**Automated tote store: stacker crane with one rack face and a U-shaped conveyor**

**Who and why**
- We run small-parts storage in our customers' halls, and we build and maintain our own equipment.
- Pickers walk too far. They need one fixed place where totes arrive and leave by themselves.

**What it handles**
- Euro containers 600 x 400 x 240 mm, up to 50 kg each. Goods may stand out to a total height of 350 mm.
- At least 80 storage places.
- Travel at 2.5 m/s or more along the aisle, lift at 1.5 m/s or more.
- Conveyor surface 850 to 1,050 mm above the floor.
- Two shifts a day.

**Where it stands**
- Dry indoor hall with a level concrete floor that takes anchors.
- Floor area 12 x 3.3 m for everything, clear height 7 m.
- At most 3.5 t in all, with empty totes.
- Three-phase supply, 400 V. The motors' ratings add up to 11 kW at most.

**Safety**
- The load must not fall if its suspension fails.
- An emergency stop within reach at the crane and at the conveyor.
- A tote that is too high or badly placed stops the machine before it does damage.
- A fitter can reach the top of the crane, secured against falling.
- The customer fences the aisle.

**Service**
- Our fitters change worn parts on site without cutting or welding.
- Wear parts and electrics come from catalogues.

**Volume and cost**
- 40 installations a year.
- A middle-priced product. Cost matters, but a standstill at a customer's site costs us more.

**Open**
- Processes and suppliers.

---

**What a tote asks of the rack**

With its 400 mm side along the aisle, a tote fits a 500 mm bay. Ten bays and nine levels give 90 places. Two angles carry each tote by its edges. They leave 281 mm between them, and a 226 mm fork deck rises through that gap. The fork enters 30 mm under the tote and is about 80 mm deep, so the smallest gap between levels, 550 mm, leaves 440 mm for a load. A photocell gate on the conveyor refuses anything over 410 mm.

Three load cases size the crane: 50 kg at full fork reach, braking with the carriage at the top, and a run into the end buffers.

**One aluminium mast on a floor rail**

I estimate the crane with a tote at 1.22 t. The mast is a two-chamber 6063-T6 extrusion, 330 x 240 mm, of about 225 kg. A second mast would add that again, and the same section in steel about 430 kg. The travel drive's rated 1,500 N would then give 1.04 or 0.91 m/s² in place of 1.23.

One mast is stiff enough. The carriage, fork and tote (185 kg) and the head (50 kg) at 2 m/s² push with 470 N at the top. With 3/8 of the mast's own mass that is 640 N, and FL³/3EI gives about 2.4 mm. Even doubled by a sudden stop, it stays well inside the 20 mm beside a tote in its bay. Four rollers on a T 80 top rail keep the mast upright across the aisle.

**Travel: grip sets the pace**

A 4 kW motor at 2,900 rpm through 19:1 turns a 320 mm wheel for 2.55 m/s, with 2,970 N at peak. The tyre decides how much is usable. About 6.7 kN rests on the driven wheel. With the centre of mass up to 2.4 m high on a 2,025 mm wheelbase, braking toward the idler end unloads it. At a friction of 0.3 that leaves about 1.5 kN, or 1.2 m/s²; the other way the full 2 m/s² holds. So 2.5 m/s needs a run of 2.5²/2 x (1/1.2 + 1/2.0) = 4.2 m. The longest working run is 5.2 m. A gearing of 16:1 would give 3.0 m/s, which needs 6 m and is never reached.

At 2.55 m/s the crane carries 4.0 kJ. Over 0.18 m of buffer rod that is 22 kN on average, and about 28 kN at peak. It tips the crane, so claws of 20 mm plate under the rail's head hold up to 15 kN each. A magnetic switch checks the speed 1.5 m before each end. If it has to act, the crane still arrives at up to 1.7 m/s, and an outer M12 screw in the mast's foot then sees roughly 22 kN. With 16:1 it would arrive at 2.3 m/s and pull roughly 40 kN, close to the screw's proof load. Unbraked at 2.55 m/s it would be roughly 50 kN, so either the speed check must be shown to be fail-safe, or the foot needs larger screws. This needs a buffer test.

**Lift: a rope from behind the mast**

Carriage, fork and tote hang on one 8 mm rope with 1.8 kN, against a breaking load of 42 kN. A toothed belt stretches less, but it must run true on its pulleys. The rope can climb behind the mast, cross two sheaves and come down in front, while its lay wanders 54 mm along a grooved drum. The price is about 2 mm of sag when a tote lands on the fork; a laser measures the height, so the control can correct it.

The drum needs 1,815 N x 0.134 m = 243 Nm. The 5.5 kW gearmotor at 24:1 gives about 415 Nm and 1.7 m/s. Twelve eccentric track rollers run on two bright steel bars screwed to the mast. If the rope fails, safety gear with its own governor grips a bar at 2 m/s downward. A load pin stops the hoist under 0.5 kN and over 2.4 kN.

**Fork: 890 mm of reach from 650 mm of length**

The rack's front stands 475 mm from the rail. A single slide reaching 890 mm would be some 1,100 mm long and wouldn't fit when centred. Two stages of 455 mm do. Five gears in a row drive a rack under the middle slide; the outer two mesh with it, so one always drives. Two toothed belts double the stroke. The 400 W servo through 25:1 gives the deck 1.0 m/s and 355 N.

At full reach two rollers a side, 130 mm apart, hold each stage. The tote alone puts (490 x 610/130 + 490)/2 = 1.4 kN on the outer one. The slide rails are therefore quenched and tempered 42CrMo4. The 0.3 mm of groove play lets the deck's tip drop 3 to 4 mm, and the rails' bending under a tote adds about 2 mm, which the 30 mm of entry clearance covers. The carriage's twist comes on top, and is to be measured in the full-reach test.

**Getting a tote off a roller conveyor**

The deck can't pass between rollers at 90 mm pitch, and a gap wide enough for it would leave a 400 mm tote badly supported. So each leg ends in a lifter, whose two blades rise between rollers and raise the tote by 175 mm. Three narrow belts carry totes across between the legs.

**Processes at 40 a year**

- Uprights: 880 a year, 5.5 km of strip, so they are punched and roll-formed.
- Mast and conveyor frames: their own extrusions. One frame section serves all six frames, 16.5 m per installation.
- Base, carriage, head and wheel housings: laser-cut S235, welded. Castings would need patterns for a few dozen pieces. The housings are bored in line after welding.
- Covers, cabinet and tote supports: laser-cut and bent sheet.
- Shafts, wheels and sheaves: turned C45.

Gearmotors, bearings, rollers, buffers, sensors and all electrics but the carriage's sensor board are bought.

**Power without trailing cables**

Two shifts would flex a cable chain all day. Insulated conductor lines on the rack and on the mast feed the crane and the carriage instead, and infrared carries the data to the crane. One stop loop runs through both emergency stops, the final limits, the load pin and the safety gear. Photocells on the carriage gauge the tote's height, watch its ends and look into the rack before the fork moves.

**Assembly and service**

Floor rail and rack go up first. The crane is built beyond the rail's end: base and wheel units, mast, carriage lowered over its rails, head, rope, cabinet, ladder. It then rolls onto the rail, and buffers, top rail and conveyor follow. Until the top rail is on, lifting gear must hold the mast's head. A wheel unit comes off with four M16 bolts. Eight of the twelve track rollers slide out through open slots; the other four sit in round holes and come out inward.

**Check against the brief**

- Containers, 50 kg, 350 mm high: met on room; full-reach loading to be tested.
- Places: met, 90.
- Travel: 2.5 m/s met on runs over 4.2 m only, if friction reaches 0.3; to be tested.
- Lift: met, 1.7 m/s.
- Conveyor height: met, 955 mm.
- Two shifts: rope, belt and tyre life to be tested.
- Floor area and height: met, 10.8 x 3.0 m and 6.3 m.
- Floor anchors: open. Each buffer stand has two M16 anchors for the 28 kN; their pull has to be worked out for the hall's concrete.
- Mass: open. By estimate about 3.43 t with 90 empty totes, but still without the rack's diagonals and the lower ladder; to be weighed with both.
- Supply: 400 V met; power open. 4 + 5.5 + 0.4 kW, and an estimated 0.8 kW on the conveyor, make 10.7 kW; the ratings of its motor rollers, lifters and cross belts have to be added up, and may come to 1.1 kW at most.
- Falling load: safety gear fitted; drop test to be done.
- Emergency stops: met, on the cabinet door 1.75 m up and on the conveyor's end.
- Tote checks: fitted, to be tested.
- Access: missed. The ladder with its safety line starts above the cabinet at 2.5 m, so a loose ladder is needed below it. A fixed ladder and safety line must start at the floor beside the cabinet; their room next to the travel motor, and the way across to the upper ladder, have to be worked out.
- Service: met for wheel units, rollers and rope; missed for a tyre alone, which is pressed on in the workshop; we keep a re-tyred drive unit and a re-tyred idler unit for swapping. Does that suit you?
- Catalogue parts: missed for the carriage's sensor board, the sheaves, the drum, the lift rails, and the fork's gears, rack, slide rails and mat, which are made to our own drawings. Catalogue fuse terminals must replace the board; they stand taller, so the room for their cables to bend has to be worked out. Stock parts must replace the sheaves, gears and fork rack; their widths, bores and bearing seats have to be worked out from suppliers' lists. Would you accept the others with spares in stock?
- Cost: not costed; the price has to be worked out from suppliers' quotes before release.

One more trade-off: the rack has no diagonals along the aisle. An upright carries up to 2.4 kN of totes and sways out at about 8 kN if its foot is rigid, so the anchoring has to be proven. Diagonals along its back, tied to the front uprights, must take the sway. Their fixing to the uprights, clear of the tote supports' stops, and their pull on the anchors have to be worked out. They and the lower ladder share the 0.07 t left under the mass limit.

The model that follows doesn't have the lower ladder, the rack's diagonals, the fuse terminals or the stock sheaves, gears and fork rack yet. We won't release it without them.

design.py (build123d, millimetres) builds the pieces and their assembly, and ends with product, the parts list, where each made piece names the folder of its shop programs. Part 1 of 6:

FILE: design.py
"""Single-mast miniload stacker crane for 600 x 400 totes, with one rack face and its U-shaped conveyor.

x runs along the aisle (0 at the last rack frame), y across it (0 on the rail), z up from the floor.
"""
import math
from functools import cache

from build123d import *


def grid(us, vs):
    return [(u, v) for u in us for v in vs]


def both(size, middle=0):
    return (middle - size, middle + size)


def ring(diameter, count, start=45, centre=(0, 0)):
    turns = [math.radians(start + 360 * k / count) for k in range(count)]
    return [(centre[0] + diameter / 2 * math.cos(a), centre[1] + diameter / 2 * math.sin(a)) for a in turns]


# ---- Rack
TOTE_L, TOTE_W, TOTE_H = 600, 400, 240  # Euro container
BAY, BAYS = 500, 10
RACK_Y, RACK_DEPTH = 825, 700  # middle of a frame, and its depth over the uprights
UPRIGHT_W, UPRIGHT_D, RACK_T = 55, 45, 2.5
UPRIGHT_TOP, FOOT_T, SLOT_PITCH = 6190, 6, 60
BOLT_LINE = 25  # from an upright's face to the holes in its sides
BRACE, BRACE_END, BRACE_RISE, BRACE_TOP, BRACE_LOW = 25, 15, 820, 5680, 200
NODES = [BRACE_TOP - k * BRACE_RISE for k in range(7)]
SLEEVE_D, SLEEVE_BORE = 11, 8.5  # where an M8 bolt crosses a hollow section, it clamps on a sleeve
SLEEVE_HOLE = SLEEVE_D + 0.2
BRACE_SPAN = RACK_DEPTH - 2 * BOLT_LINE
LEVELS = [570] + [1120 + 600 * k for k in range(7)] + [5380]
SHELF_W, SUPPORT_H, SUPPORT_BOLT = 82, 60, 30
TIE_Z, TIE_H, TIE_D = (360, 6060), 50, 20
TOTE_Y = 800
STORED = {0: (2, 5, 6, 7, 8), 2: (1, 2, 6), 3: (0, 1, 2, 3, 4, 5, 8), 4: (0, 1, 2, 8), 5: (0, 1, 3, 4, 6),
          6: (1, 2, 3, 7), 7: (0, 2, 3, 4, 5, 6, 7, 8), 8: (0, 1, 3), 9: (0, 1, 2, 5)}  # bay: levels that hold a tote
FRAME_X = [-BAY * k for k in range(BAYS + 1)]
RACK_FRONT, RACK_BACK = RACK_Y - RACK_DEPTH / 2, RACK_Y + RACK_DEPTH / 2

# ---- Rails
RAIL, SOLE_T = 120, 12  # HEB 120, EN 10365
RAIL_TOP, RAIL_X = SOLE_T + RAIL, (-6900, 1400)
SOLE_X = [-6675 + 1125 * k for k in range(8)]
CLIP_Y, ANCHOR_Y = 78, 116
TEE, TEE_T, TEE_TOP, TEE_X = 80, 9, 6200, (-6100, 900)  # T 80, EN 10055
BEAM_H, BEAM_W, BEAM_T, BEAM_Y = 65, 25, 3, (-600, 1200)
CLAMP_X, CLAMP_Y, CLAMP_T = 66, 55, 8
BUFFER_Y, BUFFER_Z, BUFFER_D, BUFFER_OUT, STAND_L, BUFFER_BOLT = -135, 172, 70, 220, 300, 38
STAND_W, STAND_T, STAND_BEND, STAND_TOP, STAND_RIB_T = 120, 10, 16, BUFFER_Z + 60, 8
POST, POST_H, POST_HOLES = 50, 320, (250, 290)
FLAG_POST, REFLECTOR_POST, LINK_POST = (-350, -550), (2140, -455), (2140, 0)

# ---- Conductor lines: four poles, the earth bar, four poles
POLE, POLE_H, HANGER_T, HANGER_BOLT = 14, 18, 8, 30
POLE_GROUP = 2.5 * POLE + 2  # middle of a group of four
AISLE_LINE_X, AISLE_LINE_Z = (-5550, 650), 210

# ---- Limit switches have two tracks: on one a magnet checks the slowing down, on the other it cuts the power
SWITCH_L, SWITCH_H, SWITCH_POINTS, TRACK_GAP = 105, 25, grid([70], both(10)), 30
MAGNET_T, MAGNET_BOLT, MAGNET_GAP, MAGNET_STAND_T = 10, 20, 7.5, 4
TRAVEL_SWITCH, TRAVEL_LIMITS = 250, ((-3700, -1300), (-5150, 150))  # y of its first track; where each track trips
LIFT_SWITCH, LIFT_LIMITS = (-350, 160), ((-1100, 2400), (-1825, 3110))  # x of its first track, and its height on the carriage

# ---- Travel: 4 kW, 2,900 rpm, 19:1 on a wheel of 320 give 2.55 m/s and 1,500 N
TRAVEL = (-5200, 200)
WHEEL_D, WHEEL_W, RIM_D, WHEEL_SEAT, WHEEL_WEB = 320, 80, 280, 55, 40
BAND_D, TYRE_SQUASH, WHEEL_GRIP, SHIELD_T = 290, 0.3, 0.08, 0.4  # the wheel sits so much tight on its shaft and in its tyre
AXLE_Z, DRIVE_X, IDLER_X = RAIL_TOP + WHEEL_D / 2, -1245, 780
JOURNAL, BEARING_D, BEARING_W = 50, 90, 23  # spherical roller bearing 22210
RING_GRIP = 0.02  # a bearing's turning ring sits so much tight
CHEEK_IN, CHEEK_T, COVER_D, COVER_T = 50, 25, 140, 12
CHEEK_OUT = CHEEK_IN + CHEEK_T
COVER_HOLES = ring(116, 4)
HOUSING_L, END_T, END_W, END_Z = 170, 20, 260, (150, 400)
END_BOLT_Y, END_BOLT_Z, CLAW_T, DOWEL_D, DOWELS = 110, (215, 365), 20, 12, grid([0], (190, 370))
END_BOLTS = grid(both(END_BOLT_Y), END_BOLT_Z)
DOWEL_SLOT = DOWEL_D + 2  # the upper dowel locates a housing, and the lower one, in a slot, clocks it
NOSE_X, NOSE_Z, NOSE_W, GUIDE_X, SWEEPER_Y = (-235, -122), (160, 180), 340, -165, 30
GUIDE_D, TOP_GUIDE_D, PIN_D, PIN_L, PIN_PLATE, PIN_HOLE = 150, 120, 25, 50, 20, 20.5
PIN_SLOT = PIN_HOLE + 6  # the guide rollers are set to the rolled rails, the lower ones by jack screws
GUIDE_Y, TOP_GUIDE_Y = (RAIL + GUIDE_D) / 2 + 0.1, (TEE_T + TOP_GUIDE_D) / 2 + 0.1
SHAFT_D, KEY_W, KEY_H, KEY_DEEP = 40, 12, 8, 5  # DIN 6885
GEARBOX_Y, GEARBOX_TOP, SHAFT_STEP, SHAFT_END, KEY_AT, KEY_L = (135, 315), 160, 130, 300, 200, 100
ARM_BOLTS, ARM_T = grid((-50, 165), (-270, -175)), 10
BUSH_AT, BUSH_D, BUSH_SLEEVE, BUSH_L, BUSH_GAP = (100, -CHEEK_IN - CHEEK_T / 2), 40, 25, 45, 5  # the torque arm floats so far over the cheek
ARM_EYE_D, BUSH_SEAT = 50, BUSH_L - 2 * BUSH_GAP

# ---- Base
BASE_X = (DRIVE_X + HOUSING_L + 2 * END_T, IDLER_X - HOUSING_L - 2 * END_T)  # between its end plates
BASE_W, BASE_T, BASE_FLOOR, BASE_TOP, DECK_T, DECK_W = 200, 8, 145, 330, 12, 240
BASE_IN, BASE_UNDER = BASE_W / 2 - BASE_T, BASE_TOP - DECK_T
GUSSET_X = (-532, -210)  # beside the mast's end bolts
RIB_X = (-800, *GUSSET_X, 200)
DUCT_X, DUCT_Z, DUCT_D = (-975, -400, -60, 480), 235, 30  # cable ways
STEP_X, STEP_Z, STEP_T, STEP_ARM_Y, STEP_ARM_T, SEAT_T = (-1440, -1110), 555, 5, 108, 10, 8
STEP_BOLTS = grid((-1390, -1160), [527])
LASER_X, LASER_Y, LASER_Z, LIFT_LASER_X, LASER_BOLT = -345, -455, 275, -130, 30
BUMPER_H, TOP_BUMPER = 40, (-100, -70)
PICKUP_X, PICKUP_T, COLLECTOR_H, COLLECTOR_HOLES = -60, 6, 51.5, grid(both(45), both(25))
PICKUP_Z = AISLE_LINE_Z - 65
MAGNET_STAND_H = PICKUP_Z - SWITCH_H - MAGNET_GAP - MAGNET_T

# ---- Lift: 5.5 kW, 2,900 rpm, 24:1 on a drum of 260 give 1.67 m/s and 3,100 N
LIFT = (-1850, 3240)
DRUM_X, DRUM_Z, DRUM_D, DRUM_WALL, DRUM_RIM, DRUM_Y = -760, 570, 260, 10, 300, (-140, 210)
HUB_D, HUB_L, HUB_END, HOIST_Y, HOIST_T, HOIST_W, HOIST_PILOT = 70, 80, 198, 230, 15, 280, 110
HOIST_BOLTS = ring(200, 4)
ROPE_D, ROPE_Y, SHEAVE_D, SHEAVE_Z = 8, 170, 200, 6050
ROPE_OFF, ROPE_TURNS, ROPE_LEAD = 150, 6, 9  # the rope leaves the drum here; at the foot of the lift 3.8 turns stay on
DRUM_CREST, DRUM_PLAIN, RIM_T = DRUM_D + 6, DRUM_D - 2, 8
GROOVE_D, GROOVE_ROOT, GROOVE_ANGLE = DRUM_D - 0.2, 6.5, 30  # the rope's groove has straight flanks, as a threading tool cuts them
ROPE_START = ROPE_OFF - ROPE_LEAD * ROPE_TURNS
CREST_START, ROPE_CLAMP_Y = ROPE_START - 1, ROPE_START - 9
BLUNT_D, BLUNT_R, BLUNT_ARC, BLUNT_RUN = DRUM_D - 1, 4, 100, 35  # a round flute takes off both thin ends of the crest over this arc, and runs out straight
SHEAVE_RIM = SHEAVE_D + 2 * ROPE_D
ROPE_UP, ROPE_DOWN = DRUM_X + (DRUM_D + ROPE_D) / 2, -15
SHEAVE_X = (ROPE_UP + SHEAVE_D / 2, ROPE_DOWN - SHEAVE_D / 2)

# ---- Mast; its holes are measured from its middle
MAST_X, MAST_L, MAST_W, MAST_Z, MAST_WALL, MAST_END = -390, 330, 240, (355, 5980), 8, 12
MAST_BACK, MAST_FRONT, MAST_SIDE = MAST_X - MAST_L / 2, MAST_X + MAST_L / 2, MAST_W / 2
PORTS = grid((-60, 110), both(102)) + grid(both(143), both(50))
FOOT_X, FOOT_W, FOOT_BOLTS = (-590, -205), 350, grid([-175 + 65 * k for k in range(6)], both(150))
SIDE_LINES = (-145, -106)
CLEAT_BOLTS = grid(SIDE_LINES, [430 + 85 * k for k in range(4)])
TRACK_W, TRACK_T, TRACK_IN, TRACK_BOLT = 60, 20, 96, 105
TRACK_BOLTS = [455 + 450 * k for k in range(13)]
MAST_LINE_X, MAST_LINE_Z, MAST_HANGERS = 15, (460, 5965), [560 + 1060 * k for k in range(6)]
LADDER_X, LADDER_Z, LADDER_IN, STILE, RUNG = -755, (2500, 5840), 175, (60, 25), 25
RUNGS, LADDER_STAYS, STAY_T, STAY_BOLT = [2705 + 300 * k for k in range(11)], [2715 + 735 * k for k in range(5)], 4, 90
HEAD_X, HEAD_TOP_X, HEAD_TOP, HEAD_T, HEAD_GUIDES = (-600, -60), (-680, -25), 6100, 12, (-630, -100)
LIFELINE_X, LIFELINE_EYE = LADDER_X - 55, HEAD_TOP - 45  # on the climber's side of the rungs
ANCHOR_Z, ANCHOR_T, ANCHOR_BOLT_Z, TENSIONER = 2570, 8, 2515, (-40, 50, 150)

# ---- Cabinet
CABINET = [(-1020, 775), (-935, 775), (-660, 1050), (-660, 2470), (-780, 2470), (-1020, 1655)]
CAB_FRONT, CAB_FLOOR = CABINET[0]
CAB_BACK, CAB_ROOF = CABINET[3]
CAB_KNEE, CAB_W, CAB_T, DOOR_DEPTH = CABINET[5][1], 640, 2, 20
CAB_LEAN = math.degrees(math.atan2(CABINET[4][0] - CAB_FRONT, CAB_ROOF - CAB_KNEE))
LOWER_DOOR_H, UPPER_DOOR_H, HINGE_AT, HINGE_BOLTS = 881, 842, (130, 710), (13, 34)
HINGE_L, HINGE_PITCH, KNUCKLE = 90, 30, 9.6
LOWER_LOCKS, UPPER_LOCKS = grid([255], (95, 790)), grid([255], (280, 615))
LOWER_GRIP, UPPER_GRIP = (228, 450), (228, 160)
HINGE_PIN, DOOR_OPENS, LOCK_DEEP = (-5, 23.5), 95, DOOR_DEPTH + CAB_T + 0.3
DOOR_STUD, FLOOR_STUD = (-250, 420), (-980, 175)  # earth studs
SELECTORS, STOP_AT, MAIN_AT, BEACON_AT = grid((-85, 40), [335]), (-130, 100), (-10, 100), (-725, -255)
VENTS, VENT = [(-730, 2355), (-928, 913)], 92
CAB_LUGS, CAB_BOLTS = (1140, 2380), grid([-980], both(135))
GLANDS = [(-980, y) for y in (-260, -215, -60, -20, 20, 60, 215, 260)]
SMALL_GLANDS, LARGE_GLANDS = GLANDS[:4] + GLANDS[6:], GLANDS[4:6]
PANEL_X, PANEL_T, PANEL_Z, PANEL_BOLTS = -685, 2.5, (1080, 2280), grid(both(270), (1105, 2255))
DIN_Z, DIN_BOLT = (1170, 1760, 1950, 2130), 235  # EN 60715, 35 x 7.5
INVERTER_Y, FILTER_Y, INVERTER_Z, INVERTER_BOLT = (-190, -30), 130, 1455, 170
DIN_POINTS, INVERTER_POINTS = grid(both(DIN_BOLT), DIN_Z), grid((*INVERTER_Y, FILTER_Y), both(INVERTER_BOLT, INVERTER_Z))
RESISTOR_AT, RESISTOR_BOLT, RESISTOR_WAY = (265, 1700), 260, (265, 1400)

# ---- Carriage; heights are measured from the top of its arms
CARRIAGE_Z, CARRIAGE_H, SIDE_T, SIDE_IN, SIDE_X, FRONT_T = 2200, 500, 15, 162.5, (-300, -60), 8
SIDE_OUT, TIE_W = SIDE_IN + SIDE_T, 90
ROLLER_D, ROLLER_W, ROLLER_STUD, ECCENTRIC = 52, 24, 20, (24, 18)  # KRE 52: its eccentric collar sets it 1 either way
ROLLER_SEAT = ECCENTRIC[0] + 0.2
ROLLER_AT = grid((MAST_FRONT - ROLLER_D / 2, MAST_FRONT + TRACK_T + ROLLER_D / 2), (70, 470))
BAR_X, BAR_Z, SIDE_ROLLER_Y = MAST_FRONT + 30, (155, 385), TRACK_IN - ROLLER_D / 2
CATCHER_BOLTS, GOVERNOR_D = grid((-248, -181), [270]), 50
EYE = (ROPE_DOWN, 435)
BOX = [(-290, 95), (-10, 95), (-10, 190), (-95, 448), (-290, 448)]
BOX_FACE, BOX_T, BOX_BOLTS, BOX_SCREWS, BOX_LOCK = -330, 2, grid((-270, -90), (118, 330)), (130, 400), (-85, 268)
AMPLIFIER_AT, AMPLIFIER_BOLT, SUPPLY_AT, SUPPLY_BOLT = (-225, 280), 95, (-150, 355), 62
BOARD_AT, BOARD, BOARD_HOLES, STANDOFF = (-125, 200), (120, 70), grid(both(55), both(30)), 10
BOARD_PLUGS, BOARD_ROW = [12 * k - 42 for k in range(8)], 25
BOX_BACK_T, BOX_STUD, COVER_STUD, ENTRY_X, ENTRY_DEEP = 4, (-150, 260), (-170, 135), (-255, -45), 65
BOX_FLOOR = -SIDE_OUT - BOX_BACK_T
BOARD_POINTS = [(BOARD_AT[0] + x, BOARD_AT[1] + z) for x, z in BOARD_HOLES]
DRIVE_POINTS = grid([AMPLIFIER_AT[0]], both(AMPLIFIER_BOLT, AMPLIFIER_AT[1])) + grid([SUPPLY_AT[0]], both(SUPPLY_BOLT, SUPPLY_AT[1]))
FEED_WAY, SERVO_WAYS, CENTRE_WAY, LOAD_PIN_WAY, CELL_WAY_Y = (-242, -222), [(-225, -231), (-208, -219)], (-185, -200), (-75, -232), -218

# ---- Fork; x from its middle. 400 W, 3,000 rpm, 25:1 on pinions of 80 give the deck 1.0 m/s and 355 N
FORK_X, FORK_L, STROKE = 320, 650, 455  # each of the two stages makes this stroke
REACH = 2 * (STROKE - 10)  # the furthest that the fork works at, short of its stops
BED_L, BED_IN, BED_T, SHOE_T, SHOE_Y, SHOE_BOLT = 600, 51, 12, 8, (130, 180), 128
TRACK_Z, CAM_D, CAM_W, CAM_AT = 98, 22, 11, (-280, -150, 0, 150, 280)
SLIDE_X, SLIDE_SIZE, SLIDE_TOP, GROOVE_DEEP, GROOVE_W = 82, 35, 18, 10.8, CAM_D + 0.3
MOUTH_L, MOUTH_FLARE = 10, 1.5  # flanks and floor lead the rollers back into a groove
WEB_Z, WEB_T, WEB_BOLTS, RACK_BOLTS = TRACK_Z + SLIDE_TOP, 6, (-290, -145, 0, 145, 290), (-270, -90, 90, 270)
PLATE_Z, PLATE_T, FORK_W, SKIRT_T, SKIRT_H, SKIRT_BOLTS, MAT_T = 136, 6, 226, 12, 50, (-215, -75, 75, 215), 3
MODULE, TEETH, GEAR_W, GEAR_X, BACKLASH, MOTOR_DROP = 2, 40, 16, -43, 0.2, 46
GEAR_DIP = math.radians(4.19)  # of the three idlers below the pinions; at this angle both pinions are in step with the rack
GEAR_D = MODULE * TEETH
PINION_Y, PINION_Z = GEAR_D * (1 + math.cos(GEAR_DIP)), TRACK_Z - GEAR_D / 2
GEARS = [(-PINION_Y, PINION_Z), *grid((-GEAR_D, 0, GEAR_D), [PINION_Z - GEAR_D * math.sin(GEAR_DIP)]), (PINION_Y, PINION_Z)]
SERVO_AT = (-PINION_Y - math.sqrt(GEAR_D ** 2 - MOTOR_DROP ** 2), PINION_Z - MOTOR_DROP)
GEAR_SEAT_D, GEAR_SHOULDER = 32 - RING_GRIP, GEAR_W - 10  # for its ball bearing 6201
SERVO_HOLES, RACK_X = ring(52, 4), GEAR_X + GEAR_W / 2
LANES, LUG_T, RETURN_Y, LUG_L = (-16, 48), 12, 305, 30  # outer edges of the two belts' lanes
BELT_W, BELT_T, IDLER_D, IDLER_W, IDLER_THROW = 10, 3, 20, 14.5, 1.5  # toothed belt AT5; its idler's eccentric takes up 6 of its length
BELT_X = [edge + way * (LUG_T + IDLER_W - 7) for edge, way in zip(LANES, (1, -1))]
RETURN_Z, GRIP_W, GRIP_L, GRIP_T, GRIP_BOLTS = WEB_Z + WEB_T / 2, 25, 40, 6, grid(both(8.5), both(10))  # the belts' clamp plates
ANCHOR_PLATE_T = PLATE_Z - RETURN_Z - IDLER_D / 2 - BELT_T
ANCHOR_FACE = STROKE - RETURN_Y + LUG_L / 2
GRIP_Y = ANCHOR_FACE + GRIP_L / 2
BELT_POST_H, BELT_POST_BOLTS = RETURN_Z - IDLER_D / 2 - BELT_T - SHOE_T, (SHOE_Y[0] + 10, SHOE_Y[1] - 10)
CRADLE_T, CRADLE_TOP, CRADLE_BOLTS = 6, 128, grid(both(BED_IN + BED_T / 2), (-40, -20))
ROD, ROD_X, ROD_Y, ROD_Z, CLAMP_BOLT, CLAMP_Z, SIGN_Z = 16, 250, 225, (60, 665), 15, 95, 220
CELL_Z, SIGN_L = (270, 430, 600), 624
OVERHANG_Y, OVERHANG_Z, LOOK_Z, LOOK_TURN = TOTE_L / 2 + 40, (160, 390), 330, 65  # beams past the tote's ends, and into the rack
OVERHANG_TILT = math.degrees(math.atan2(OVERHANG_Z[1] - OVERHANG_Z[0], 2 * ROD_X))
CENTRE_AT, CENTRE_BOLTS = (SKIRT_T / 2 - FORK_W / 2, 168), grid([0], (-30, -17))  # the sensor that finds the deck centred
TARGET_DROP, TARGET_GAP = 20.5, 2  # its target hangs so far under the skirt that the slide rail passes out of its range

# ---- Conveyor; y is given for the far leg
RUN_X, RUN_Y, CROSS_X = (100, 3530), (602, 1438), 2865
FRAME_W, FRAME_H, FRAME_Z, TRIM_T = 40, 160, 790, 2
FRAME_WALL, FRAME_FLANGE = 3, 9
FRAME_TOP, FRAME_Y = FRAME_Z + FRAME_H, (RUN_Y[0] + FRAME_W / 2, RUN_Y[1] - FRAME_W / 2)
CROSS_MID, RUN_MID, RUN_CLEAR = (CROSS_X + FRAME_W / 2, RUN_X[1] - FRAME_W / 2), sum(RUN_Y) / 2, RUN_Y[1] - RUN_Y[0] - 2 * FRAME_W
ROLL_D, ROLL_Z, ROLL_AXLE, ROLL_PITCH, BELT_AT, BELT_SEAT = 50, 930, 11, 90, (40, 70), 42
ROLL_X = [180 + ROLL_PITCH * k for k in range(37)]
RUN_ROLLS, DRIVEN_ROLLS, BELTED = 31, (2, 10, 20, 27, 33), [1, 2, 3, *range(5, 30), 32, 33]
TORQUE_T, TORQUE_BOLT_Z, TORQUE_X = 2.5, FRAME_Z + FRAME_FLANGE / 2, [ROLL_X[k] for k in DRIVEN_ROLLS]
TORQUE_WAY = 13  # clears a motor roller's hexagon
LANE_Y, LANE_W = REACH, TOTE_L + 20  # the totes' lane, in the middle of which the fork takes them
STRAND_X, CROSS_DECK_Z, STRAND_BOLT, STRAND_H = (3015, 3285, 3375), 922, 480, 27
STRAND_END, STRAND_LIFT, STRAND_DRIVE, STRAND_SLOT = RUN_Y[1] - FRAME_W - 8, 8, (50, 300, 130), 7.5
GUIDE_FACE, GUIDE_BOLTS = 3400, (*both(250), *both(700), *both(1100))  # stops a tote over all three strands
WINDOW_X, WINDOW_BOLTS = (3060, 3255), grid((3080, 3235), both(500))
LEG, LEG_X, LEG_BOLT, LEG_TIES = (60, 40), (135, 675, 1730), 48, (350, 650)
LEG_HAND = (1, -1, 1)  # the side of each leg that its cap's screw is on
GUARD_Z, GUARD_BOLT_Z, HATCH_X, SMALL_HATCH_X, HATCH_Z = (330, 782), (390, 740), (305, 655), (195, 300), (350, 640)
HATCH_BOLTS, SMALL_HATCH_BOLTS = (grid((xs[0] + 15, xs[1] - 15), (HATCH_Z[0] + 15, HATCH_Z[1] - 15)) for xs in (HATCH_X, SMALL_HATCH_X))
TIE_SIZE, TIE_BOLT = 40, 220  # the legs' ties lie flush behind the end guards
STRAP_X, CORNER_STRAP_X, CROSS_STRAP_Y, STRAP_BOLTS = (1070, 1540, 2170, 2690), (3030, 3330), both(280), (835, 900)
FENCE, FENCE_T, FENCE_R, FENCE_Z, STRAP_T, FLARE_L, FLARE, FLARE_BEND = (40, 25), 2, 8, 1045, 5, 90, 15, 150
FENCE_OUT = RUN_Y[0] - TRIM_T - (LANE_Y - LANE_W / 2) + FENCE[0] / 2
FENCE_IN = RUN_Y[1] + TRIM_T - (LANE_Y + LANE_W / 2) - FENCE[0] / 2  # the incoming run's outer fences are set in to the lane
CRANK, CRANK_Z = 25, 920  # the straps step back by so much under the rollers' tops, since the lane overhangs the inner frames
OUTER_FENCE_X, INNER_FENCE_X, CORNER_FENCE_X, CROSS_FENCE_Y = (820, 2860), (760, 2850), (2890, 3470), both(500)
LIFTER_X, BLADE_X, LIFTER_STROKE, BLADE_TOP, LIFTER_Z = 405, 180, 185, 945, 378
BLADE_Y, BLADE_CAP, HORN_H = (-365, 270), (25, 5), 70
LIFTER_BOLTS, TABLE_BOLTS, TABLE_Z = grid(both(85), both(80)), grid(both(60), both(70)), 680
TROUGH, TROUGH_T, TROUGH_Y, COLUMN_AT = (2920, 3460, 350), 3, 1350, (3060, 780)
TROUGH_KNEE = 650
TROUGH_RIB_Y = (COLUMN_AT[1], 1300)
TROUGH_BOLTS = [(CROSS_MID[0] - 3, FRAME_Y[0]), (CROSS_MID[0] - 3, 400), (CROSS_MID[1] + 6, 400), (CROSS_MID[1] + 6, 1200)]
SKID_X, SKID, SKID_Z, SKID_BOLT, SKID_BEVEL = (2850, 3350), 60, 70, 80, 60
GATE_Y, GATE_TOP, GATE_CELL, GATE_BOLT, GATE_BEND = -540, 1600, 1370, 25, 30
FASCIA_Z, FASCIA_BOLTS, END_STOP_X = (700, 1000), grid((-1200, -400, 400, 1200), [870]), 115
STOP_BOX_AT, STOP_BOX_BOLT, FASCIA_T = (600, 745), 24, 18  # the conveyor's stop button
CONTROL_X, CONTROL_Z = (1840, 2700), 430
FRAME_WAYS, WAY_D, TROUGH_WAY = (LIFTER_X, 2790), 20, (700, 600)  # cable ways
TOTE_CELL_X, TOTE_CELL_BOLT, TOTE_CELL_WAY = (LIFTER_X, GUIDE_FACE - 15), 20, 8


# ======================================================================= Features
# An axis is "x", "y" or "z". Points across it are (y, z), (x, z) or (x, y).

X, Y, Z = (1, 0, 0), (0, 1, 0), (0, 0, 1)
NX, NY, NZ = (-1, 0, 0), (0, -1, 0), (0, 0, -1)
CUT = Mode.SUBTRACT
CLEAR = {3: 3.4, 4: 4.5, 5: 5.5, 6: 6.6, 8: 9, 10: 11, 12: 13.5, 16: 17.5}  # ISO 273, medium
COARSE = {6: 7, 8: 10}  # ISO 273, coarse, for long rows of screws
CLINCH_HOLE = {4: 5.4, 5: 6.4}
EDGE_BREAK = 0.3  # brushed onto cut edges that a hand meets
PITCH = {3: 0.5, 4: 0.7, 5: 0.8, 6: 1, 8: 1.25, 10: 1.5, 12: 1.75, 16: 2}


def point(axis, level, across):
    u, v = across
    return {"x": (level, u, v), "y": (u, level, v), "z": (u, v, level)}[axis]


def pad(sketch, axis, a, b, mode=Mode.ADD):
    """Extrudes a sketch along an axis from a to b."""
    plane = {"x": Plane.YZ.offset(min(a, b)), "y": Plane.XZ.offset(-max(a, b)), "z": Plane.XY.offset(min(a, b))}[axis]
    extrude([plane.from_local_coords(face) for face in sketch.faces()], abs(b - a), dir=plane.z_dir, mode=mode)


def outline(corners):
    """A sketch from its corners; a third number rounds that corner."""
    with BuildSketch() as sketch:
        with BuildLine():
            Polyline(*[c[:2] for c in corners], close=True)
        make_face()
        for u, v, radius in [c for c in corners if len(c) == 3]:
            fillet(sketch.vertices().sort_by_distance((u, v, 0))[0], radius)
    return sketch.sketch


def oblong(u0, u1, v0, v1, radius=0):
    return outline([(*c, radius) if radius else c for c in ((u0, v0), (u1, v0), (u1, v1), (u0, v1))])


def discs(diameter, points=((0, 0),)):
    with BuildSketch() as sketch:
        with Locations(*points):
            Circle(diameter / 2)
    return sketch.sketch


def slots(length, width, points, angle=0):
    with BuildSketch() as sketch:
        with Locations(*points):
            SlotOverall(length, width, rotation=angle)
    return sketch.sketch


def hexagon(flats):
    with BuildSketch() as sketch:
        RegularPolygon(flats / 2, 6, major_radius=False)
    return sketch.sketch


def folded(path, t, radius=None):
    """The section of a bent sheet: path is one face, and the metal lies to its left. The inside radius is t if not given."""
    radius = radius or t
    ways = [(Vector(*b) - Vector(*a)).normalized() for a, b in zip(path, path[1:])]
    near, far = [], []
    for corner, before, after in zip(path, [ways[0], *ways], [*ways, ways[-1]]):
        mitre = (before + after) * (t / (1 + before.dot(after)))
        other, turn = (corner[0] - mitre.Y, corner[1] + mitre.X), before.cross(after).Z
        near.append((*corner, radius + t * (turn > 0)) if abs(turn) > 1e-6 else corner)
        far.append((*other, radius + t * (turn < 0)) if abs(turn) > 1e-6 else other)
    return outline(near + far[::-1])


def block(xs, ys, zs, mode=Mode.ADD):
    with Locations((min(xs), min(ys), min(zs))):
        Box(max(xs) - min(xs), max(ys) - min(ys), max(zs) - min(zs), align=Align.MIN, mode=mode)


def boss(diameter, axis, a, b, points=((0, 0),)):
    pad(discs(diameter, points), axis, a, b)


def holes(diameter, axis, a, b, points=((0, 0),)):
    pad(discs(diameter, points), axis, a, b, CUT)


def blind(thread, axis, face, depth, points):
    """Tapped holes that enter at face; depth is signed along the axis. The tap drill runs three pitches further."""
    end = face + depth + math.copysign(3 * PITCH[thread], depth)
    holes(thread, axis, face, face + depth, points)
    holes(round(thread - PITCH[thread], 1), axis, face + depth, end, points)


def sunk(thread, face, depth, points):
    """Countersunk holes for ISO 10642 screws, from z = face; depth is signed."""
    with Locations(*[Location((u, v, face), (180 * (depth > 0), 0, 0)) for u, v in points]):
        CounterSinkHole(CLEAR[thread] / 2, 1.12 * thread, abs(depth), counter_sink_angle=90)


def break_edges(sheet, t, size, shortest=0):
    """Chamfers the cut edges of a sheet of thickness t on both sides, but for screw holes and edges under the shortest length. With size 0 it stays as the laser leaves it."""
    def is_cut(face):
        return face.area < t * sum(e.length for e in face.edges()) and any(abs(e.length - t) < 0.01 for e in face.edges())

    cut, sides = ([e for f in sheet.faces() if is_cut(f) == kind for e in f.edges()] for kind in (True, False))
    if size:
        chamfer([e for e in cut if e in sides and e.length > shortest and not (e.is_closed and e.radius < 10)], size)


def spin(profile, mode=Mode.ADD):
    """Revolves corners (radius, z) about z."""
    revolve(Plane.XZ.from_local_coords(outline(profile).face()), Axis.Z, mode=mode)


def flange(a, b, level, t, leg):
    """Bends a flange onto the edge a to b of a sheet in (x, z), whose outer face is y = level. The sheet lies left of the edge; leg is signed along y."""
    a, b = Vector(a[0], level, a[1]), Vector(b[0], level, b[1])
    way = (b - a).normalized()
    out = Vector(way.Z, 0, -way.X)
    plane = Plane(a, x_dir=out, z_dir=out.cross(Vector(0, leg, 0)))
    extrude(plane.from_local_coords(folded([(-1, 0), (2 * t, 0), (2 * t, abs(leg))], t).face()), (b - a).length, dir=way)


def inset(corners, by):
    """The corners of an anticlockwise outline, with each edge moved inward by its own amount."""
    ways = [(Vector(*b) - Vector(*a)).normalized() for a, b in zip(corners, corners[1:] + corners[:1])]
    moved = [Vector(*c) + (ways[k] * by[k - 1] - ways[k - 1] * by[k]) / ways[k - 1].cross(ways[k]).Z for k, c in enumerate(corners)]
    return [(c.X, c.Y) for c in moved]


def tray(corners, level, t, legs):
    """A sheet in (x, z) with the outside sizes of corners, and a flange on each edge whose leg isn't 0."""
    flat = inset(corners, [2 * t * bool(leg) for leg in legs])
    pad(outline(flat), "y", level, level + math.copysign(t, sum(legs)))
    for k, leg in enumerate(legs):
        if leg:
            a, b = Vector(*flat[k]), Vector(*flat[(k + 1) % len(flat)])
            first, last = ((b - a).normalized() * (t if beside else 3 * t) for beside in (legs[k - 1], legs[(k + 1) % len(legs)]))
            flange(tuple(a + first), tuple(b - last), level, t, leg)


def involute_wheel(module, teeth, backlash):
    """A 20 degree spur gear's outline, with a tooth on +x."""
    pitch, alpha = module * teeth / 2, math.radians(20)
    base, root, tip = pitch * math.cos(alpha), pitch - 1.25 * module, pitch + module

    def flank(radius, side, turn):
        roll = math.acos(base / max(radius, base))
        half = (math.pi * module / 2 - backlash) / (2 * pitch) + math.tan(alpha) - alpha - math.tan(roll) + roll
        return (radius * math.cos(turn + side * half), radius * math.sin(turn + side * half))

    radii = [root + (tip - root) * share for share in (0, 0.12, 0.3, 0.55, 0.8, 1)]
    turns = [2 * math.pi * k / teeth for k in range(teeth)]
    with BuildSketch() as sketch:
        with BuildLine():
            for turn, following in zip(turns, turns[1:] + turns[:1]):
                Spline(*[flank(r, -1, turn) for r in radii])
                Line(flank(tip, -1, turn), flank(tip, 1, turn))
                Spline(*[flank(r, 1, turn) for r in radii[::-1]])
                Line(flank(root, 1, turn), flank(root, -1, following))
        make_face()
    return sketch.sketch


def hollow(w, h, wall, axis, a, b, radius=0):
    """A length of box section about the axis."""
    pad(oblong(*both(w / 2), *both(h / 2), radius), axis, a, b)
    pad(oblong(*both(w / 2 - wall), *both(h / 2 - wall), max(radius - wall, 0)), axis, a, b, CUT)


def channel(back, toward, span, wall, axis, a, b):
    """A length of channel: its back lies at u = back, its flanges end at u = toward, and span is across it."""
    pad(oblong(*sorted((back, toward)), *span), axis, a, b)
    pad(oblong(*sorted((back + math.copysign(wall, toward - back), toward)), span[0] + wall, span[1] - wall), axis, a, b, CUT)


# ======================================================================= Standard parts

FLATS = {4: 7, 5: 8, 6: 10, 8: 13, 10: 16, 12: 18, 16: 24, 20: 30}


@cache
def make_cap_screw(d, length):  # ISO 4762
    head, key = {3: (5.5, 2.5), 4: (7, 3), 5: (8.5, 4), 6: (10, 5), 8: (13, 6), 10: (16, 8), 12: (18, 10), 16: (24, 14)}[d]
    with BuildPart() as p:
        boss(d, "z", -length, 0)
        boss(head, "z", 0, d)
        pad(hexagon(key), "z", 0.45 * d, d, CUT)
    return p.part


@cache
def make_hex_bolt(d, length):  # ISO 4017
    with BuildPart() as p:
        boss(d, "z", -length, 0)
        pad(hexagon(FLATS[d]), "z", 0, {5: 3.5, 6: 4, 8: 5.3, 10: 6.4, 12: 7.5, 16: 10}[d])
    return p.part


@cache
def make_button_screw(d, length):  # ISO 7380
    head, key = {4: (7.6, 2.5), 5: (9.5, 3), 6: (10.5, 4), 8: (14, 5)}[d]
    with BuildPart() as p:
        spin([(0, -length), (d / 2, -length), (d / 2, 0), (head / 2, 0), (head / 2, 0.15 * d), (0.35 * d, 0.55 * d), (0, 0.55 * d)])
        pad(hexagon(key), "z", 0.2 * d, d, CUT)
    return p.part


@cache
def make_sunk_screw(d, length):  # ISO 10642
    with BuildPart() as p:
        spin([(0, -length), (d / 2, -length), (d / 2, -0.62 * d), (1.12 * d, 0), (0, 0)])
        pad(hexagon({4: 2.5, 5: 3, 6: 4, 8: 5, 12: 8}[d]), "z", -0.35 * d, 0, CUT)
    return p.part


@cache
def make_nut(d, height=None):  # ISO 4032; with a height, ISO 4035
    with BuildPart() as p:
        pad(hexagon(FLATS[d]), "z", 0, height or {4: 3.2, 5: 4.7, 6: 5.2, 8: 6.8, 10: 8.4, 12: 10.8, 16: 14.8, 20: 18}[d])
        holes(d, "z", 0, d)
    return p.part


@cache
def make_lock_nut(d):  # ISO 10511
    hexagon_h = make_nut(d).bounding_box().size.Z
    with BuildPart() as p:
        add(make_nut(d))
        boss(0.94 * FLATS[d], "z", hexagon_h, hexagon_h + 0.3 * d)
        holes(d, "z", 0, 2 * d)
    return p.part


@cache
def make_clinch_nut(d):
    with BuildPart() as p:
        boss({4: 7.9, 5: 8.7}[d], "z", 0, 2)
        boss(CLINCH_HOLE[d], "z", -0.9, 0)
        holes(d, "z", -1, 2)
    return p.part


@cache
def make_stud(d, length):  # self-clinching
    with BuildPart() as p:
        boss(d, "z", 0, length)
    return p.part


def make_dowel(d, length):  # ISO 2338
    r, lead_in = d / 2, 0.1 * d
    with BuildPart() as p:
        spin([(0, 0), (r - lead_in, 0), (r, lead_in), (r, length - lead_in), (r - lead_in, length), (0, length)])
    return p.part


@cache
def make_grommet(hole, bore, wall):
    """Rubber, 2% over its hole. z = 0 lies under its flange"""
    with BuildPart() as p:
        spin([(bore / 2, 2), (hole / 2 + 3, 2), (hole / 2 + 3, 0), (0.51 * hole, 0), (0.51 * hole, -wall), (bore / 2, -wall)])
    return p.part


@cache
def make_ring(bore, outside, width):  # a washer, a seal, or one ring of a bearing
    with BuildPart() as p:
        boss(outside, "z", 0, width)
        holes(bore, "z", 0, width)
    return p.part


@cache
def make_key(width, height, length):  # DIN 6885 A; along z, standing on x = 0
    with BuildPart() as p:
        pad(slots(length, width, [(0, 0)], 90), "x", 0, height)
    return p.part


@cache
def make_e_clip():  # DIN 6799, 9
    with BuildPart() as p:
        boss(18.5, "z", 0, 1.1)
        holes(9, "z", 0, 1.1)
        pad(outline([(0, -3.8), (3, -3.8), (10, -5), (10, 5), (3, 3.8), (0, 3.8)]), "z", 0, 1.1, CUT)
    return p.part


@cache
def make_track_roller(d, width, stud, length, collar=None):
    """A stud-type track roller. z = 0 is its shoulder, and the stud points to -z."""
    with BuildPart() as p:
        spin([(0, -length), (stud / 2, -length), (stud / 2, 0), (0.35 * d, 0), (0.35 * d, 1), (d / 2, 1), (d / 2, width + 1), (0, width + 1)])
        if collar:
            boss(collar[0], "z", -collar[1], 0)
        pad(hexagon(stud / 2), "z", width - 4, width + 1, CUT)
        if collar:
            pad(hexagon(stud / 2), "z", -length, 6 - length, CUT)  # sets the eccentric from outside
    return p.part


# ======================================================================= Rack

def make_upright(top=UPRIGHT_TOP):
    """Roll-formed and punched. Its face lies at y = 0, and z = 0 is the floor."""
    half = UPRIGHT_W / 2
    with BuildPart() as p:
        pad(folded([(-half, UPRIGHT_D), (-half, 0), (half, 0), (half, UPRIGHT_D)], RACK_T), "z", FOOT_T, top)
        pad(slots(24, CLEAR[8], [(0, z) for z in range(SLOT_PITCH, UPRIGHT_TOP - 40, SLOT_PITCH)], 90), "y", 0, RACK_T, CUT)
        holes(CLEAR[6], "x", -half, half, [(BOLT_LINE, z + SUPPORT_BOLT) for z in LEVELS])
        holes(SLEEVE_HOLE, "x", -half, half, [(BOLT_LINE, z) for z in (*NODES, BRACE_LOW, TEE_TOP + BEAM_H / 2) if z < top])
    return p.part


def make_tall_upright():
    """Every second frame rises between the two channels of a cross beam."""
    return make_upright(TEE_TOP + BEAM_H)


def make_rack_foot():
    with BuildPart() as p:
        pad(oblong(-55, 55, -12, 62, 5), "z", 0, FOOT_T)
        holes(CLEAR[10], "z", 0, FOOT_T, grid(both(42), [BOLT_LINE]))  # floor anchors
    return p.part


def make_brace(rise=BRACE_RISE):
    """Along y from its first hole."""
    span = math.hypot(BRACE_SPAN, rise)
    with BuildPart() as p:
        hollow(BRACE, BRACE, 1.5, "y", -BRACE_END, span + BRACE_END)
        holes(SLEEVE_HOLE, "x", -BRACE, BRACE, [(0, 0), (span, 0)])
    return p.part


def make_low_brace():
    return make_brace(NODES[-1] - BRACE_LOW)


def make_top_strut():
    return make_brace(0)


def make_support(hand):
    """An angle that carries one edge of a tote, with a stop turned up at the back. z = 0 is its shelf."""
    half = RACK_DEPTH / 2
    with BuildPart() as p:
        pad(folded([(0, SUPPORT_H), (0, -RACK_T), (SHELF_W, -RACK_T)], RACK_T), "y", -half, half)
        pad(folded([(half - 10, -RACK_T), (half + 10, -RACK_T), (half + 10, 45)], RACK_T), "x", 22, SHELF_W)
        holes(CLEAR[6], "x", 0, RACK_T, grid(both(BRACE_SPAN / 2), [SUPPORT_BOLT]))
        if hand < 0:
            mirror(about=Plane.YZ, mode=Mode.REPLACE)
    return p.part


def make_left_support():
    return make_support(1)


def make_right_support():
    return make_support(-1)


def make_rack_tie():
    """Its back lies at y = 0, and x = 0 is the last frame."""
    with BuildPart() as p:
        channel(0, -TIE_D, both(TIE_H / 2), RACK_T, "x", FRAME_X[-1] - 25, 25)
        holes(CLEAR[8], "y", -RACK_T, 0, grid(FRAME_X, [0]))
    return p.part


def make_cross_beam(hand=1):
    with BuildPart() as p:
        channel(0, hand * BEAM_W, (0, BEAM_H), BEAM_T, "y", *BEAM_Y)
        holes(CLEAR[8], "x", -BEAM_T, BEAM_T, grid(both(BRACE_SPAN / 2, RACK_Y), [BEAM_H / 2]))
    return p.part


def make_left_cross_beam():
    return make_cross_beam(-1)


def make_tote():
    w, l = TOTE_W / 2, TOTE_L / 2
    with BuildPart() as p:
        pad(oblong(-w, w, -l, l, 10), "z", 0, TOTE_H)
        block(both(w - 14), both(l - 14), (5, TOTE_H), CUT)
        for side in both(1):
            for panel in ((-l + 40, -100), (-90, 90), (100, l - 40)):
                block((side * w, side * (w - 10)), panel, (25, TOTE_H - 70), CUT)
        block(both(70), both(l), (TOTE_H - 55, TOTE_H - 22), CUT)  # hand holes
        block(both(w), both(70), (TOTE_H - 55, TOTE_H - 22), CUT)
    return p.part


# ======================================================================= Rails

def make_floor_rail():
    flange, web = 11, 6.5
    with BuildPart() as p:
        block(RAIL_X, both(RAIL / 2), (0, RAIL))
        for side in both(1):
            pad(oblong(*sorted((side * web / 2, side * RAIL)), flange, RAIL - flange, 12), "x", *RAIL_X, CUT)
    return p.part


def make_top_rail():
    with BuildPart() as p:
        block(TEE_X, both(TEE / 2), (-TEE_T, 0))
        block(TEE_X, both(TEE_T / 2), (-TEE, 0))
    return p.part


def make_sole_plate():
    with BuildPart() as p:
        pad(oblong(-50, 50, -140, 140, 5), "z", 0, SOLE_T)
        holes(12, "z", 0, SOLE_T, grid([0], both(CLIP_Y)))
        holes(CLEAR[12], "z", 0, SOLE_T, grid([0], both(ANCHOR_Y)))  # floor anchors
    return p.part


def make_rail_clip():
    """Its toe, toward -y, lies on the rail's foot."""
    toe = RAIL / 2 - CLIP_Y
    with BuildPart() as p:
        pad(outline([(toe + 0.5, 0), (toe + 42, 0), (toe + 42, 20), (toe - 18, 20), (toe - 18, 11), (toe + 0.5, 11)]), "x", -20, 20)
        holes(CLEAR[12], "z", 0, 20)
    return p.part


def make_clamp_plate():
    with BuildPart() as p:
        pad(oblong(*both(CLAMP_X + 18), *both(CLAMP_Y + 22), 5), "z", 0, CLAMP_T)
        holes(CLEAR[10], "z", 0, CLAMP_T, grid(both(CLAMP_X), both(CLAMP_Y)))
    return p.part


def make_clamp_bar():
    """Its heel lies on the cross beam, and its toe, toward -y, draws the top rail's flange up against it."""
    toe = TEE / 2 - CLAMP_Y + 0.5
    with BuildPart() as p:
        pad(outline([(-30, -20), (20, -20), (20, 0), (toe, 0), (toe, -TEE_T), (-30, -TEE_T)]), "x", *both(CLAMP_X + 18))
        holes(10, "z", -20, 0, grid(both(CLAMP_X), [0]))
    return p.part


def make_buffer_stand(broken=EDGE_BREAK):
    """Its front lies at x = 0 and looks to -x."""
    with BuildPart() as p:
        pad(folded([(0, STAND_TOP), (0, 0), (STAND_L, 0), (STAND_L, STAND_TOP)], STAND_T, STAND_BEND), "y", *both(STAND_W / 2))
        holes(BUFFER_D + 1, "x", 0, STAND_L, [(0, BUFFER_Z)])
        holes(10, "x", 0, STAND_T, grid(both(BUFFER_BOLT), both(BUFFER_BOLT, BUFFER_Z)))
        holes(CLEAR[16], "z", 0, STAND_T, grid((80, STAND_L - 80), [0]))  # floor anchors
        break_edges(p, STAND_T, broken)
    return p.part


def make_stand_rib():
    """Two of them lead the buffer's 28 kN into the floor"""
    t, relief = STAND_T, STAND_T + STAND_BEND + 2
    end = STAND_L - relief
    with BuildPart() as p:
        pad(outline([(t, relief), (relief, t), (end, t), (end, t + 20), (t + 20, STAND_TOP - 5), (t, STAND_TOP - 5)]), "y", *both(STAND_RIB_T / 2))
    return p.part


def make_hydraulic_buffer():
    """z = 0 is the back of its flange, and the rod points to +z."""
    with BuildPart() as p:
        boss(BUFFER_D, "z", -STAND_L - 10, 0)
        pad(oblong(-52, 52, -52, 52, 8), "z", 0, 14)
        holes(CLEAR[10], "z", 0, 14, grid(both(BUFFER_BOLT), both(BUFFER_BOLT)))
        boss(25, "z", 14, BUFFER_OUT - 25)
        boss(40, "z", BUFFER_OUT - 25, BUFFER_OUT)
    return p.part


def make_post():
    with BuildPart() as p:
        hollow(POST, POST, 5, "z", FOOT_T, POST_H)
        holes(5, "x", -POST / 2, 0, grid([0], POST_HOLES))
    return p.part


def make_post_foot():
    with BuildPart() as p:
        pad(oblong(-60, 60, -35, 35, 5), "z", 0, FOOT_T)
        holes(CLEAR[10], "z", 0, FOOT_T, grid(both(45), [0]))  # floor anchors
    return p.part


def make_reflector():
    """Its back lies at x = 0."""
    with BuildPart() as p:
        pad(oblong(-25, 25, POST_HOLES[0] - 20, POST_HOLES[1] + 20, 4), "x", -7, 0)
        holes(CLEAR[5], "x", -7, 0, grid([0], POST_HOLES))
    return p.part


def make_data_link():
    """An infrared transceiver. Its back lies at x = 0."""
    middle = sum(POST_HOLES) / 2
    with BuildPart() as p:
        pad(oblong(-32, 32, middle - 50, middle + 50, 8), "x", -50, 0)
        holes(CLEAR[5], "x", -50, 0, grid([0], POST_HOLES))
        holes(10, "x", -50, -7, grid([0], POST_HOLES))
        boss(22, "x", -56, -50, grid(both(16), [middle]))  # lenses
    return p.part


def make_limit_switch():
    """A latching magnetic safety switch. It lies on z = 0, with its two tracks at x = 0 and x = TRACK_GAP"""
    with BuildPart() as p:
        pad(oblong(-15, SWITCH_L - 15, -20, 20, 4), "z", 0, SWITCH_H)
        holes(5, "z", 0, 12, SWITCH_POINTS)
    return p.part


def make_limit_magnet():
    """Throws one track of a limit switch as it passes"""
    with BuildPart() as p:
        pad(oblong(-10, 10, *both(MAGNET_BOLT + 10), 3), "z", 0, MAGNET_T)
        sunk(5, MAGNET_T, -MAGNET_T, grid([0], both(MAGNET_BOLT)))
    return p.part


def make_magnet_stand():
    """Holds a magnet under the crane's limit switch"""
    t, top = MAGNET_STAND_T, MAGNET_STAND_H
    with BuildPart() as p:
        pad(folded([(70, t), (25, t), (25, top), (-15, top)], t), "y", *both(MAGNET_BOLT + 15))
        holes(5, "z", top - t, top, grid([0], both(MAGNET_BOLT)))
        holes(CLEAR[8], "z", 0, t, grid([52], both(MAGNET_BOLT)))  # floor anchors
    return p.part


# ======================================================================= Conductor lines

def make_conductor(poles, length):
    """Insulated bars along y from 0, side by side in x, with their slits to +z."""
    with BuildPart() as p:
        block(both(poles * POLE / 2), (0, length), (0, POLE_H))
        for k in range(poles):
            block(both(3, (k - (poles - 1) / 2) * POLE), (0, length), (POLE_H - 9, POLE_H), CUT)
    return p.part


def make_hanger():
    edge = POLE_GROUP + 2 * POLE
    with BuildPart() as p:
        block(both(edge + 5), both(12), (0, HANGER_T + 10))
        for middle, poles in ((-POLE_GROUP, 4), (0, 1), (POLE_GROUP, 4)):
            block(both(poles * POLE / 2, middle), both(12), (HANGER_T, HANGER_T + 10), CUT)
        sunk(8, HANGER_T, -HANGER_T, grid(both(HANGER_BOLT), [0]))
    return p.part


def make_collector():
    """Nine sprung carbon shoes. z = 0 is the face that the hangers stand on."""
    floor = HANGER_T + POLE_H - 9
    with BuildPart() as p:
        block(both(66), both(45), (COLLECTOR_H - 20, COLLECTOR_H))
        for x in [0] + [side * POLE_GROUP + (k - 1.5) * POLE for side in both(1) for k in range(4)]:
            pad(outline([(-32, floor), (32, floor), (38, floor + 6), (20, COLLECTOR_H - 20), (-20, COLLECTOR_H - 20), (-38, floor + 6)]), "x", x - 2.5, x + 2.5)
        holes(5, "z", COLLECTOR_H - 14, COLLECTOR_H, COLLECTOR_HOLES)
    return p.part


# ======================================================================= Wheel units
# The origin is on the floor under the wheel, and the base lies toward +x.

def make_wheel_cheek():
    top, low = AXLE_Z + GEARBOX_TOP - BUSH_GAP, NOSE_Z[1]
    with BuildPart() as p:
        pad(outline([(-200, low), (HOUSING_L, low), (HOUSING_L, top), (0, top, 120), (-125, top - 95, 120), (-200, low + 50, 20)]), "y", *both(CHEEK_T / 2))
        holes(BEARING_D, "y", *both(CHEEK_T), [(0, AXLE_Z)])
        holes(8, "y", *both(CHEEK_T), [(x, AXLE_Z + z) for x, z in COVER_HOLES])
        blind(12, "z", top, -26, [(BUSH_AT[0], 0)])
    return p.part


def make_housing_end():
    with BuildPart() as p:
        pad(oblong(*both(END_W / 2), *END_Z, 8), "x", 0, END_T)
        holes(CLEAR[16], "x", 0, END_T, END_BOLTS)
        pad(slots(DOWEL_SLOT, DOWEL_D, DOWELS[:1], 90), "x", 0, END_T, CUT)
        holes(DOWEL_D, "x", 0, END_T, DOWELS[1:])
    return p.part

def make_nose_plate():
    """Carries two guide rollers, and meets the buffer."""
    half = NOSE_W / 2
    with BuildPart() as p:
        pad(outline([(NOSE_X[0], -half, 12), (NOSE_X[1], -half, 25), (NOSE_X[1], half, 25), (NOSE_X[0], half, 12)]), "z", *NOSE_Z)
        pad(slots(PIN_SLOT, PIN_HOLE, grid([GUIDE_X], both(GUIDE_Y)), 90), "z", *NOSE_Z, CUT)
        for side in both(1):
            holes(12, "y", side * GUIDE_Y, side * half, [(GUIDE_X, sum(NOSE_Z) / 2)])
        blind(8, "x", NOSE_X[0], 18, grid(both(SWEEPER_Y), [sum(NOSE_Z) / 2]))
    return p.part


def make_rail_sweeper(top=NOSE_Z[1] + 10):
    with BuildPart() as p:
        pad(oblong(*both(RAIL / 2), RAIL_TOP + 4, top, 5), "x", -6, 0)
        holes(CLEAR[8], "x", -6, 0, grid(both(SWEEPER_Y), [sum(NOSE_Z) / 2]))
    return p.part


def make_link_bracket():
    """The idler's sweeper rises to carry the data link."""
    with BuildPart() as p:
        add(make_rail_sweeper(POST_H + 10))
        holes(5, "x", -6, 0, grid([0], POST_HOLES))
    return p.part


def make_claw():
    """Hangs on two of the housing's bolts and reaches under the rail's head. In a buffer stop it holds 15 kN"""
    under, edge, inner, outer, top = RAIL_TOP - 15, RAIL / 2 + 5, CHEEK_OUT + 3, END_W / 2, END_Z[1] - 10
    with BuildPart() as p:
        pad(outline([(25, under - 25, 4), (50, under - 40, 10), (110, under - 40, 15), (outer, 150), (outer, top, 8), (inner + 12, top, 8), (inner, 200), (inner, 160), (edge, 145),
                     (edge, under, 4), (25, under)]), "x", *both(CLAW_T / 2))
        holes(CLEAR[16], "x", *both(CLAW_T), grid([END_BOLT_Y], END_BOLT_Z))
    return p.part


def make_wheel():
    bore, rim, web, side = WHEEL_SEAT / 2, (RIM_D + WHEEL_GRIP) / 2, WHEEL_WEB / 2, WHEEL_W / 2
    half = [(bore, web - 1), (bore + 1, web), (rim - 18, web), (rim - 18, side), (rim - 1, side), (rim, side - 1)]
    with BuildPart() as p:
        spin(half + [(r, -z) for r, z in half[::-1]])
    return p.part


def make_tyre():
    """Polyurethane, cast on a steel band. The crane's weight flattens it on the rail."""
    bore, tread, side = BAND_D / 2, WHEEL_D / 2 + TYRE_SQUASH, WHEEL_W / 2
    with BuildPart() as p:
        spin([(bore, -side), (tread - 3, -side), (tread, 3 - side), (tread, side - 3), (tread - 3, side), (bore, side)])
    return p.part


def make_grease_shield():
    """Turns with the shaft, and closes a bearing's inner face at z = 0"""
    with BuildPart() as p:
        spin([(JOURNAL / 2 + 0.1, 0), (33, 0), (33.5, 0.1), (42, 0.1), (42, SHIELD_T + 0.1), (33.5, SHIELD_T + 0.1), (33, SHIELD_T), (JOURNAL / 2 + 0.1, SHIELD_T)])
    return p.part


def axle(tail):
    """The part that both wheel shafts share, from the far journal to the wheel's seat; tail goes on from there."""
    journal, seat, web, end = (JOURNAL + RING_GRIP) / 2, (WHEEL_SEAT + WHEEL_GRIP) / 2, WHEEL_WEB / 2, CHEEK_IN + BEARING_W
    collar = CHEEK_IN - SHIELD_T
    spin([(0, -end), (journal - 1, -end), (journal, 1 - end), (journal, -collar), (31, -collar), (31, -web), (seat, -web),
          (seat, web - 1.5), (seat - 1, web - 0.5), (journal, web - 0.5), *tail])


def make_idler_shaft():
    journal, end = (JOURNAL + RING_GRIP) / 2, CHEEK_IN + BEARING_W
    with BuildPart() as p:
        axle([(journal, end - 1), (journal - 1, end), (0, end)])
    return p.part


def make_drive_shaft():
    journal, stub = (JOURNAL + RING_GRIP) / 2, SHAFT_D / 2 - 0.01
    with BuildPart() as p:
        axle([(journal, SHAFT_STEP - 1), (journal - 1, SHAFT_STEP), (stub, SHAFT_STEP), (stub, SHAFT_END - 1), (stub - 1, SHAFT_END), (0, SHAFT_END)])
        pad(slots(KEY_L, KEY_W, [(0, KEY_AT)], 90), "x", SHAFT_D / 2 - KEY_DEEP, SHAFT_D, CUT)
        blind(12, "z", SHAFT_END, -30, [(0, 0)])
    return p.part


def make_wheel_spacer():
    with BuildPart() as p:
        boss(62, "z", WHEEL_WEB / 2, CHEEK_IN - SHIELD_T)
        holes(JOURNAL + 0.3, "z", 0, CHEEK_IN)
    return p.part


def bearing_cover(middle):
    """z = 0 lies on the cheek. The spigot holds the bearing's outer ring; middle is the profile within it, from the outside in."""
    # The shims under it, which set 0.1 of end play, are left out
    spigot, reach = BEARING_D / 2 - 0.03, BEARING_W - CHEEK_T
    spin([(40, reach), (spigot - 0.5, reach), (spigot, reach + 0.5), (spigot, 0), (COVER_D / 2, 0), (COVER_D / 2, COVER_T - 1), (COVER_D / 2 - 1, COVER_T), *middle, (40, 1)])
    holes(CLEAR[8], "z", 0, COVER_T, COVER_HOLES)


def make_blind_cover():
    with BuildPart() as p:
        bearing_cover([(0, COVER_T), (0, 1)])
    return p.part
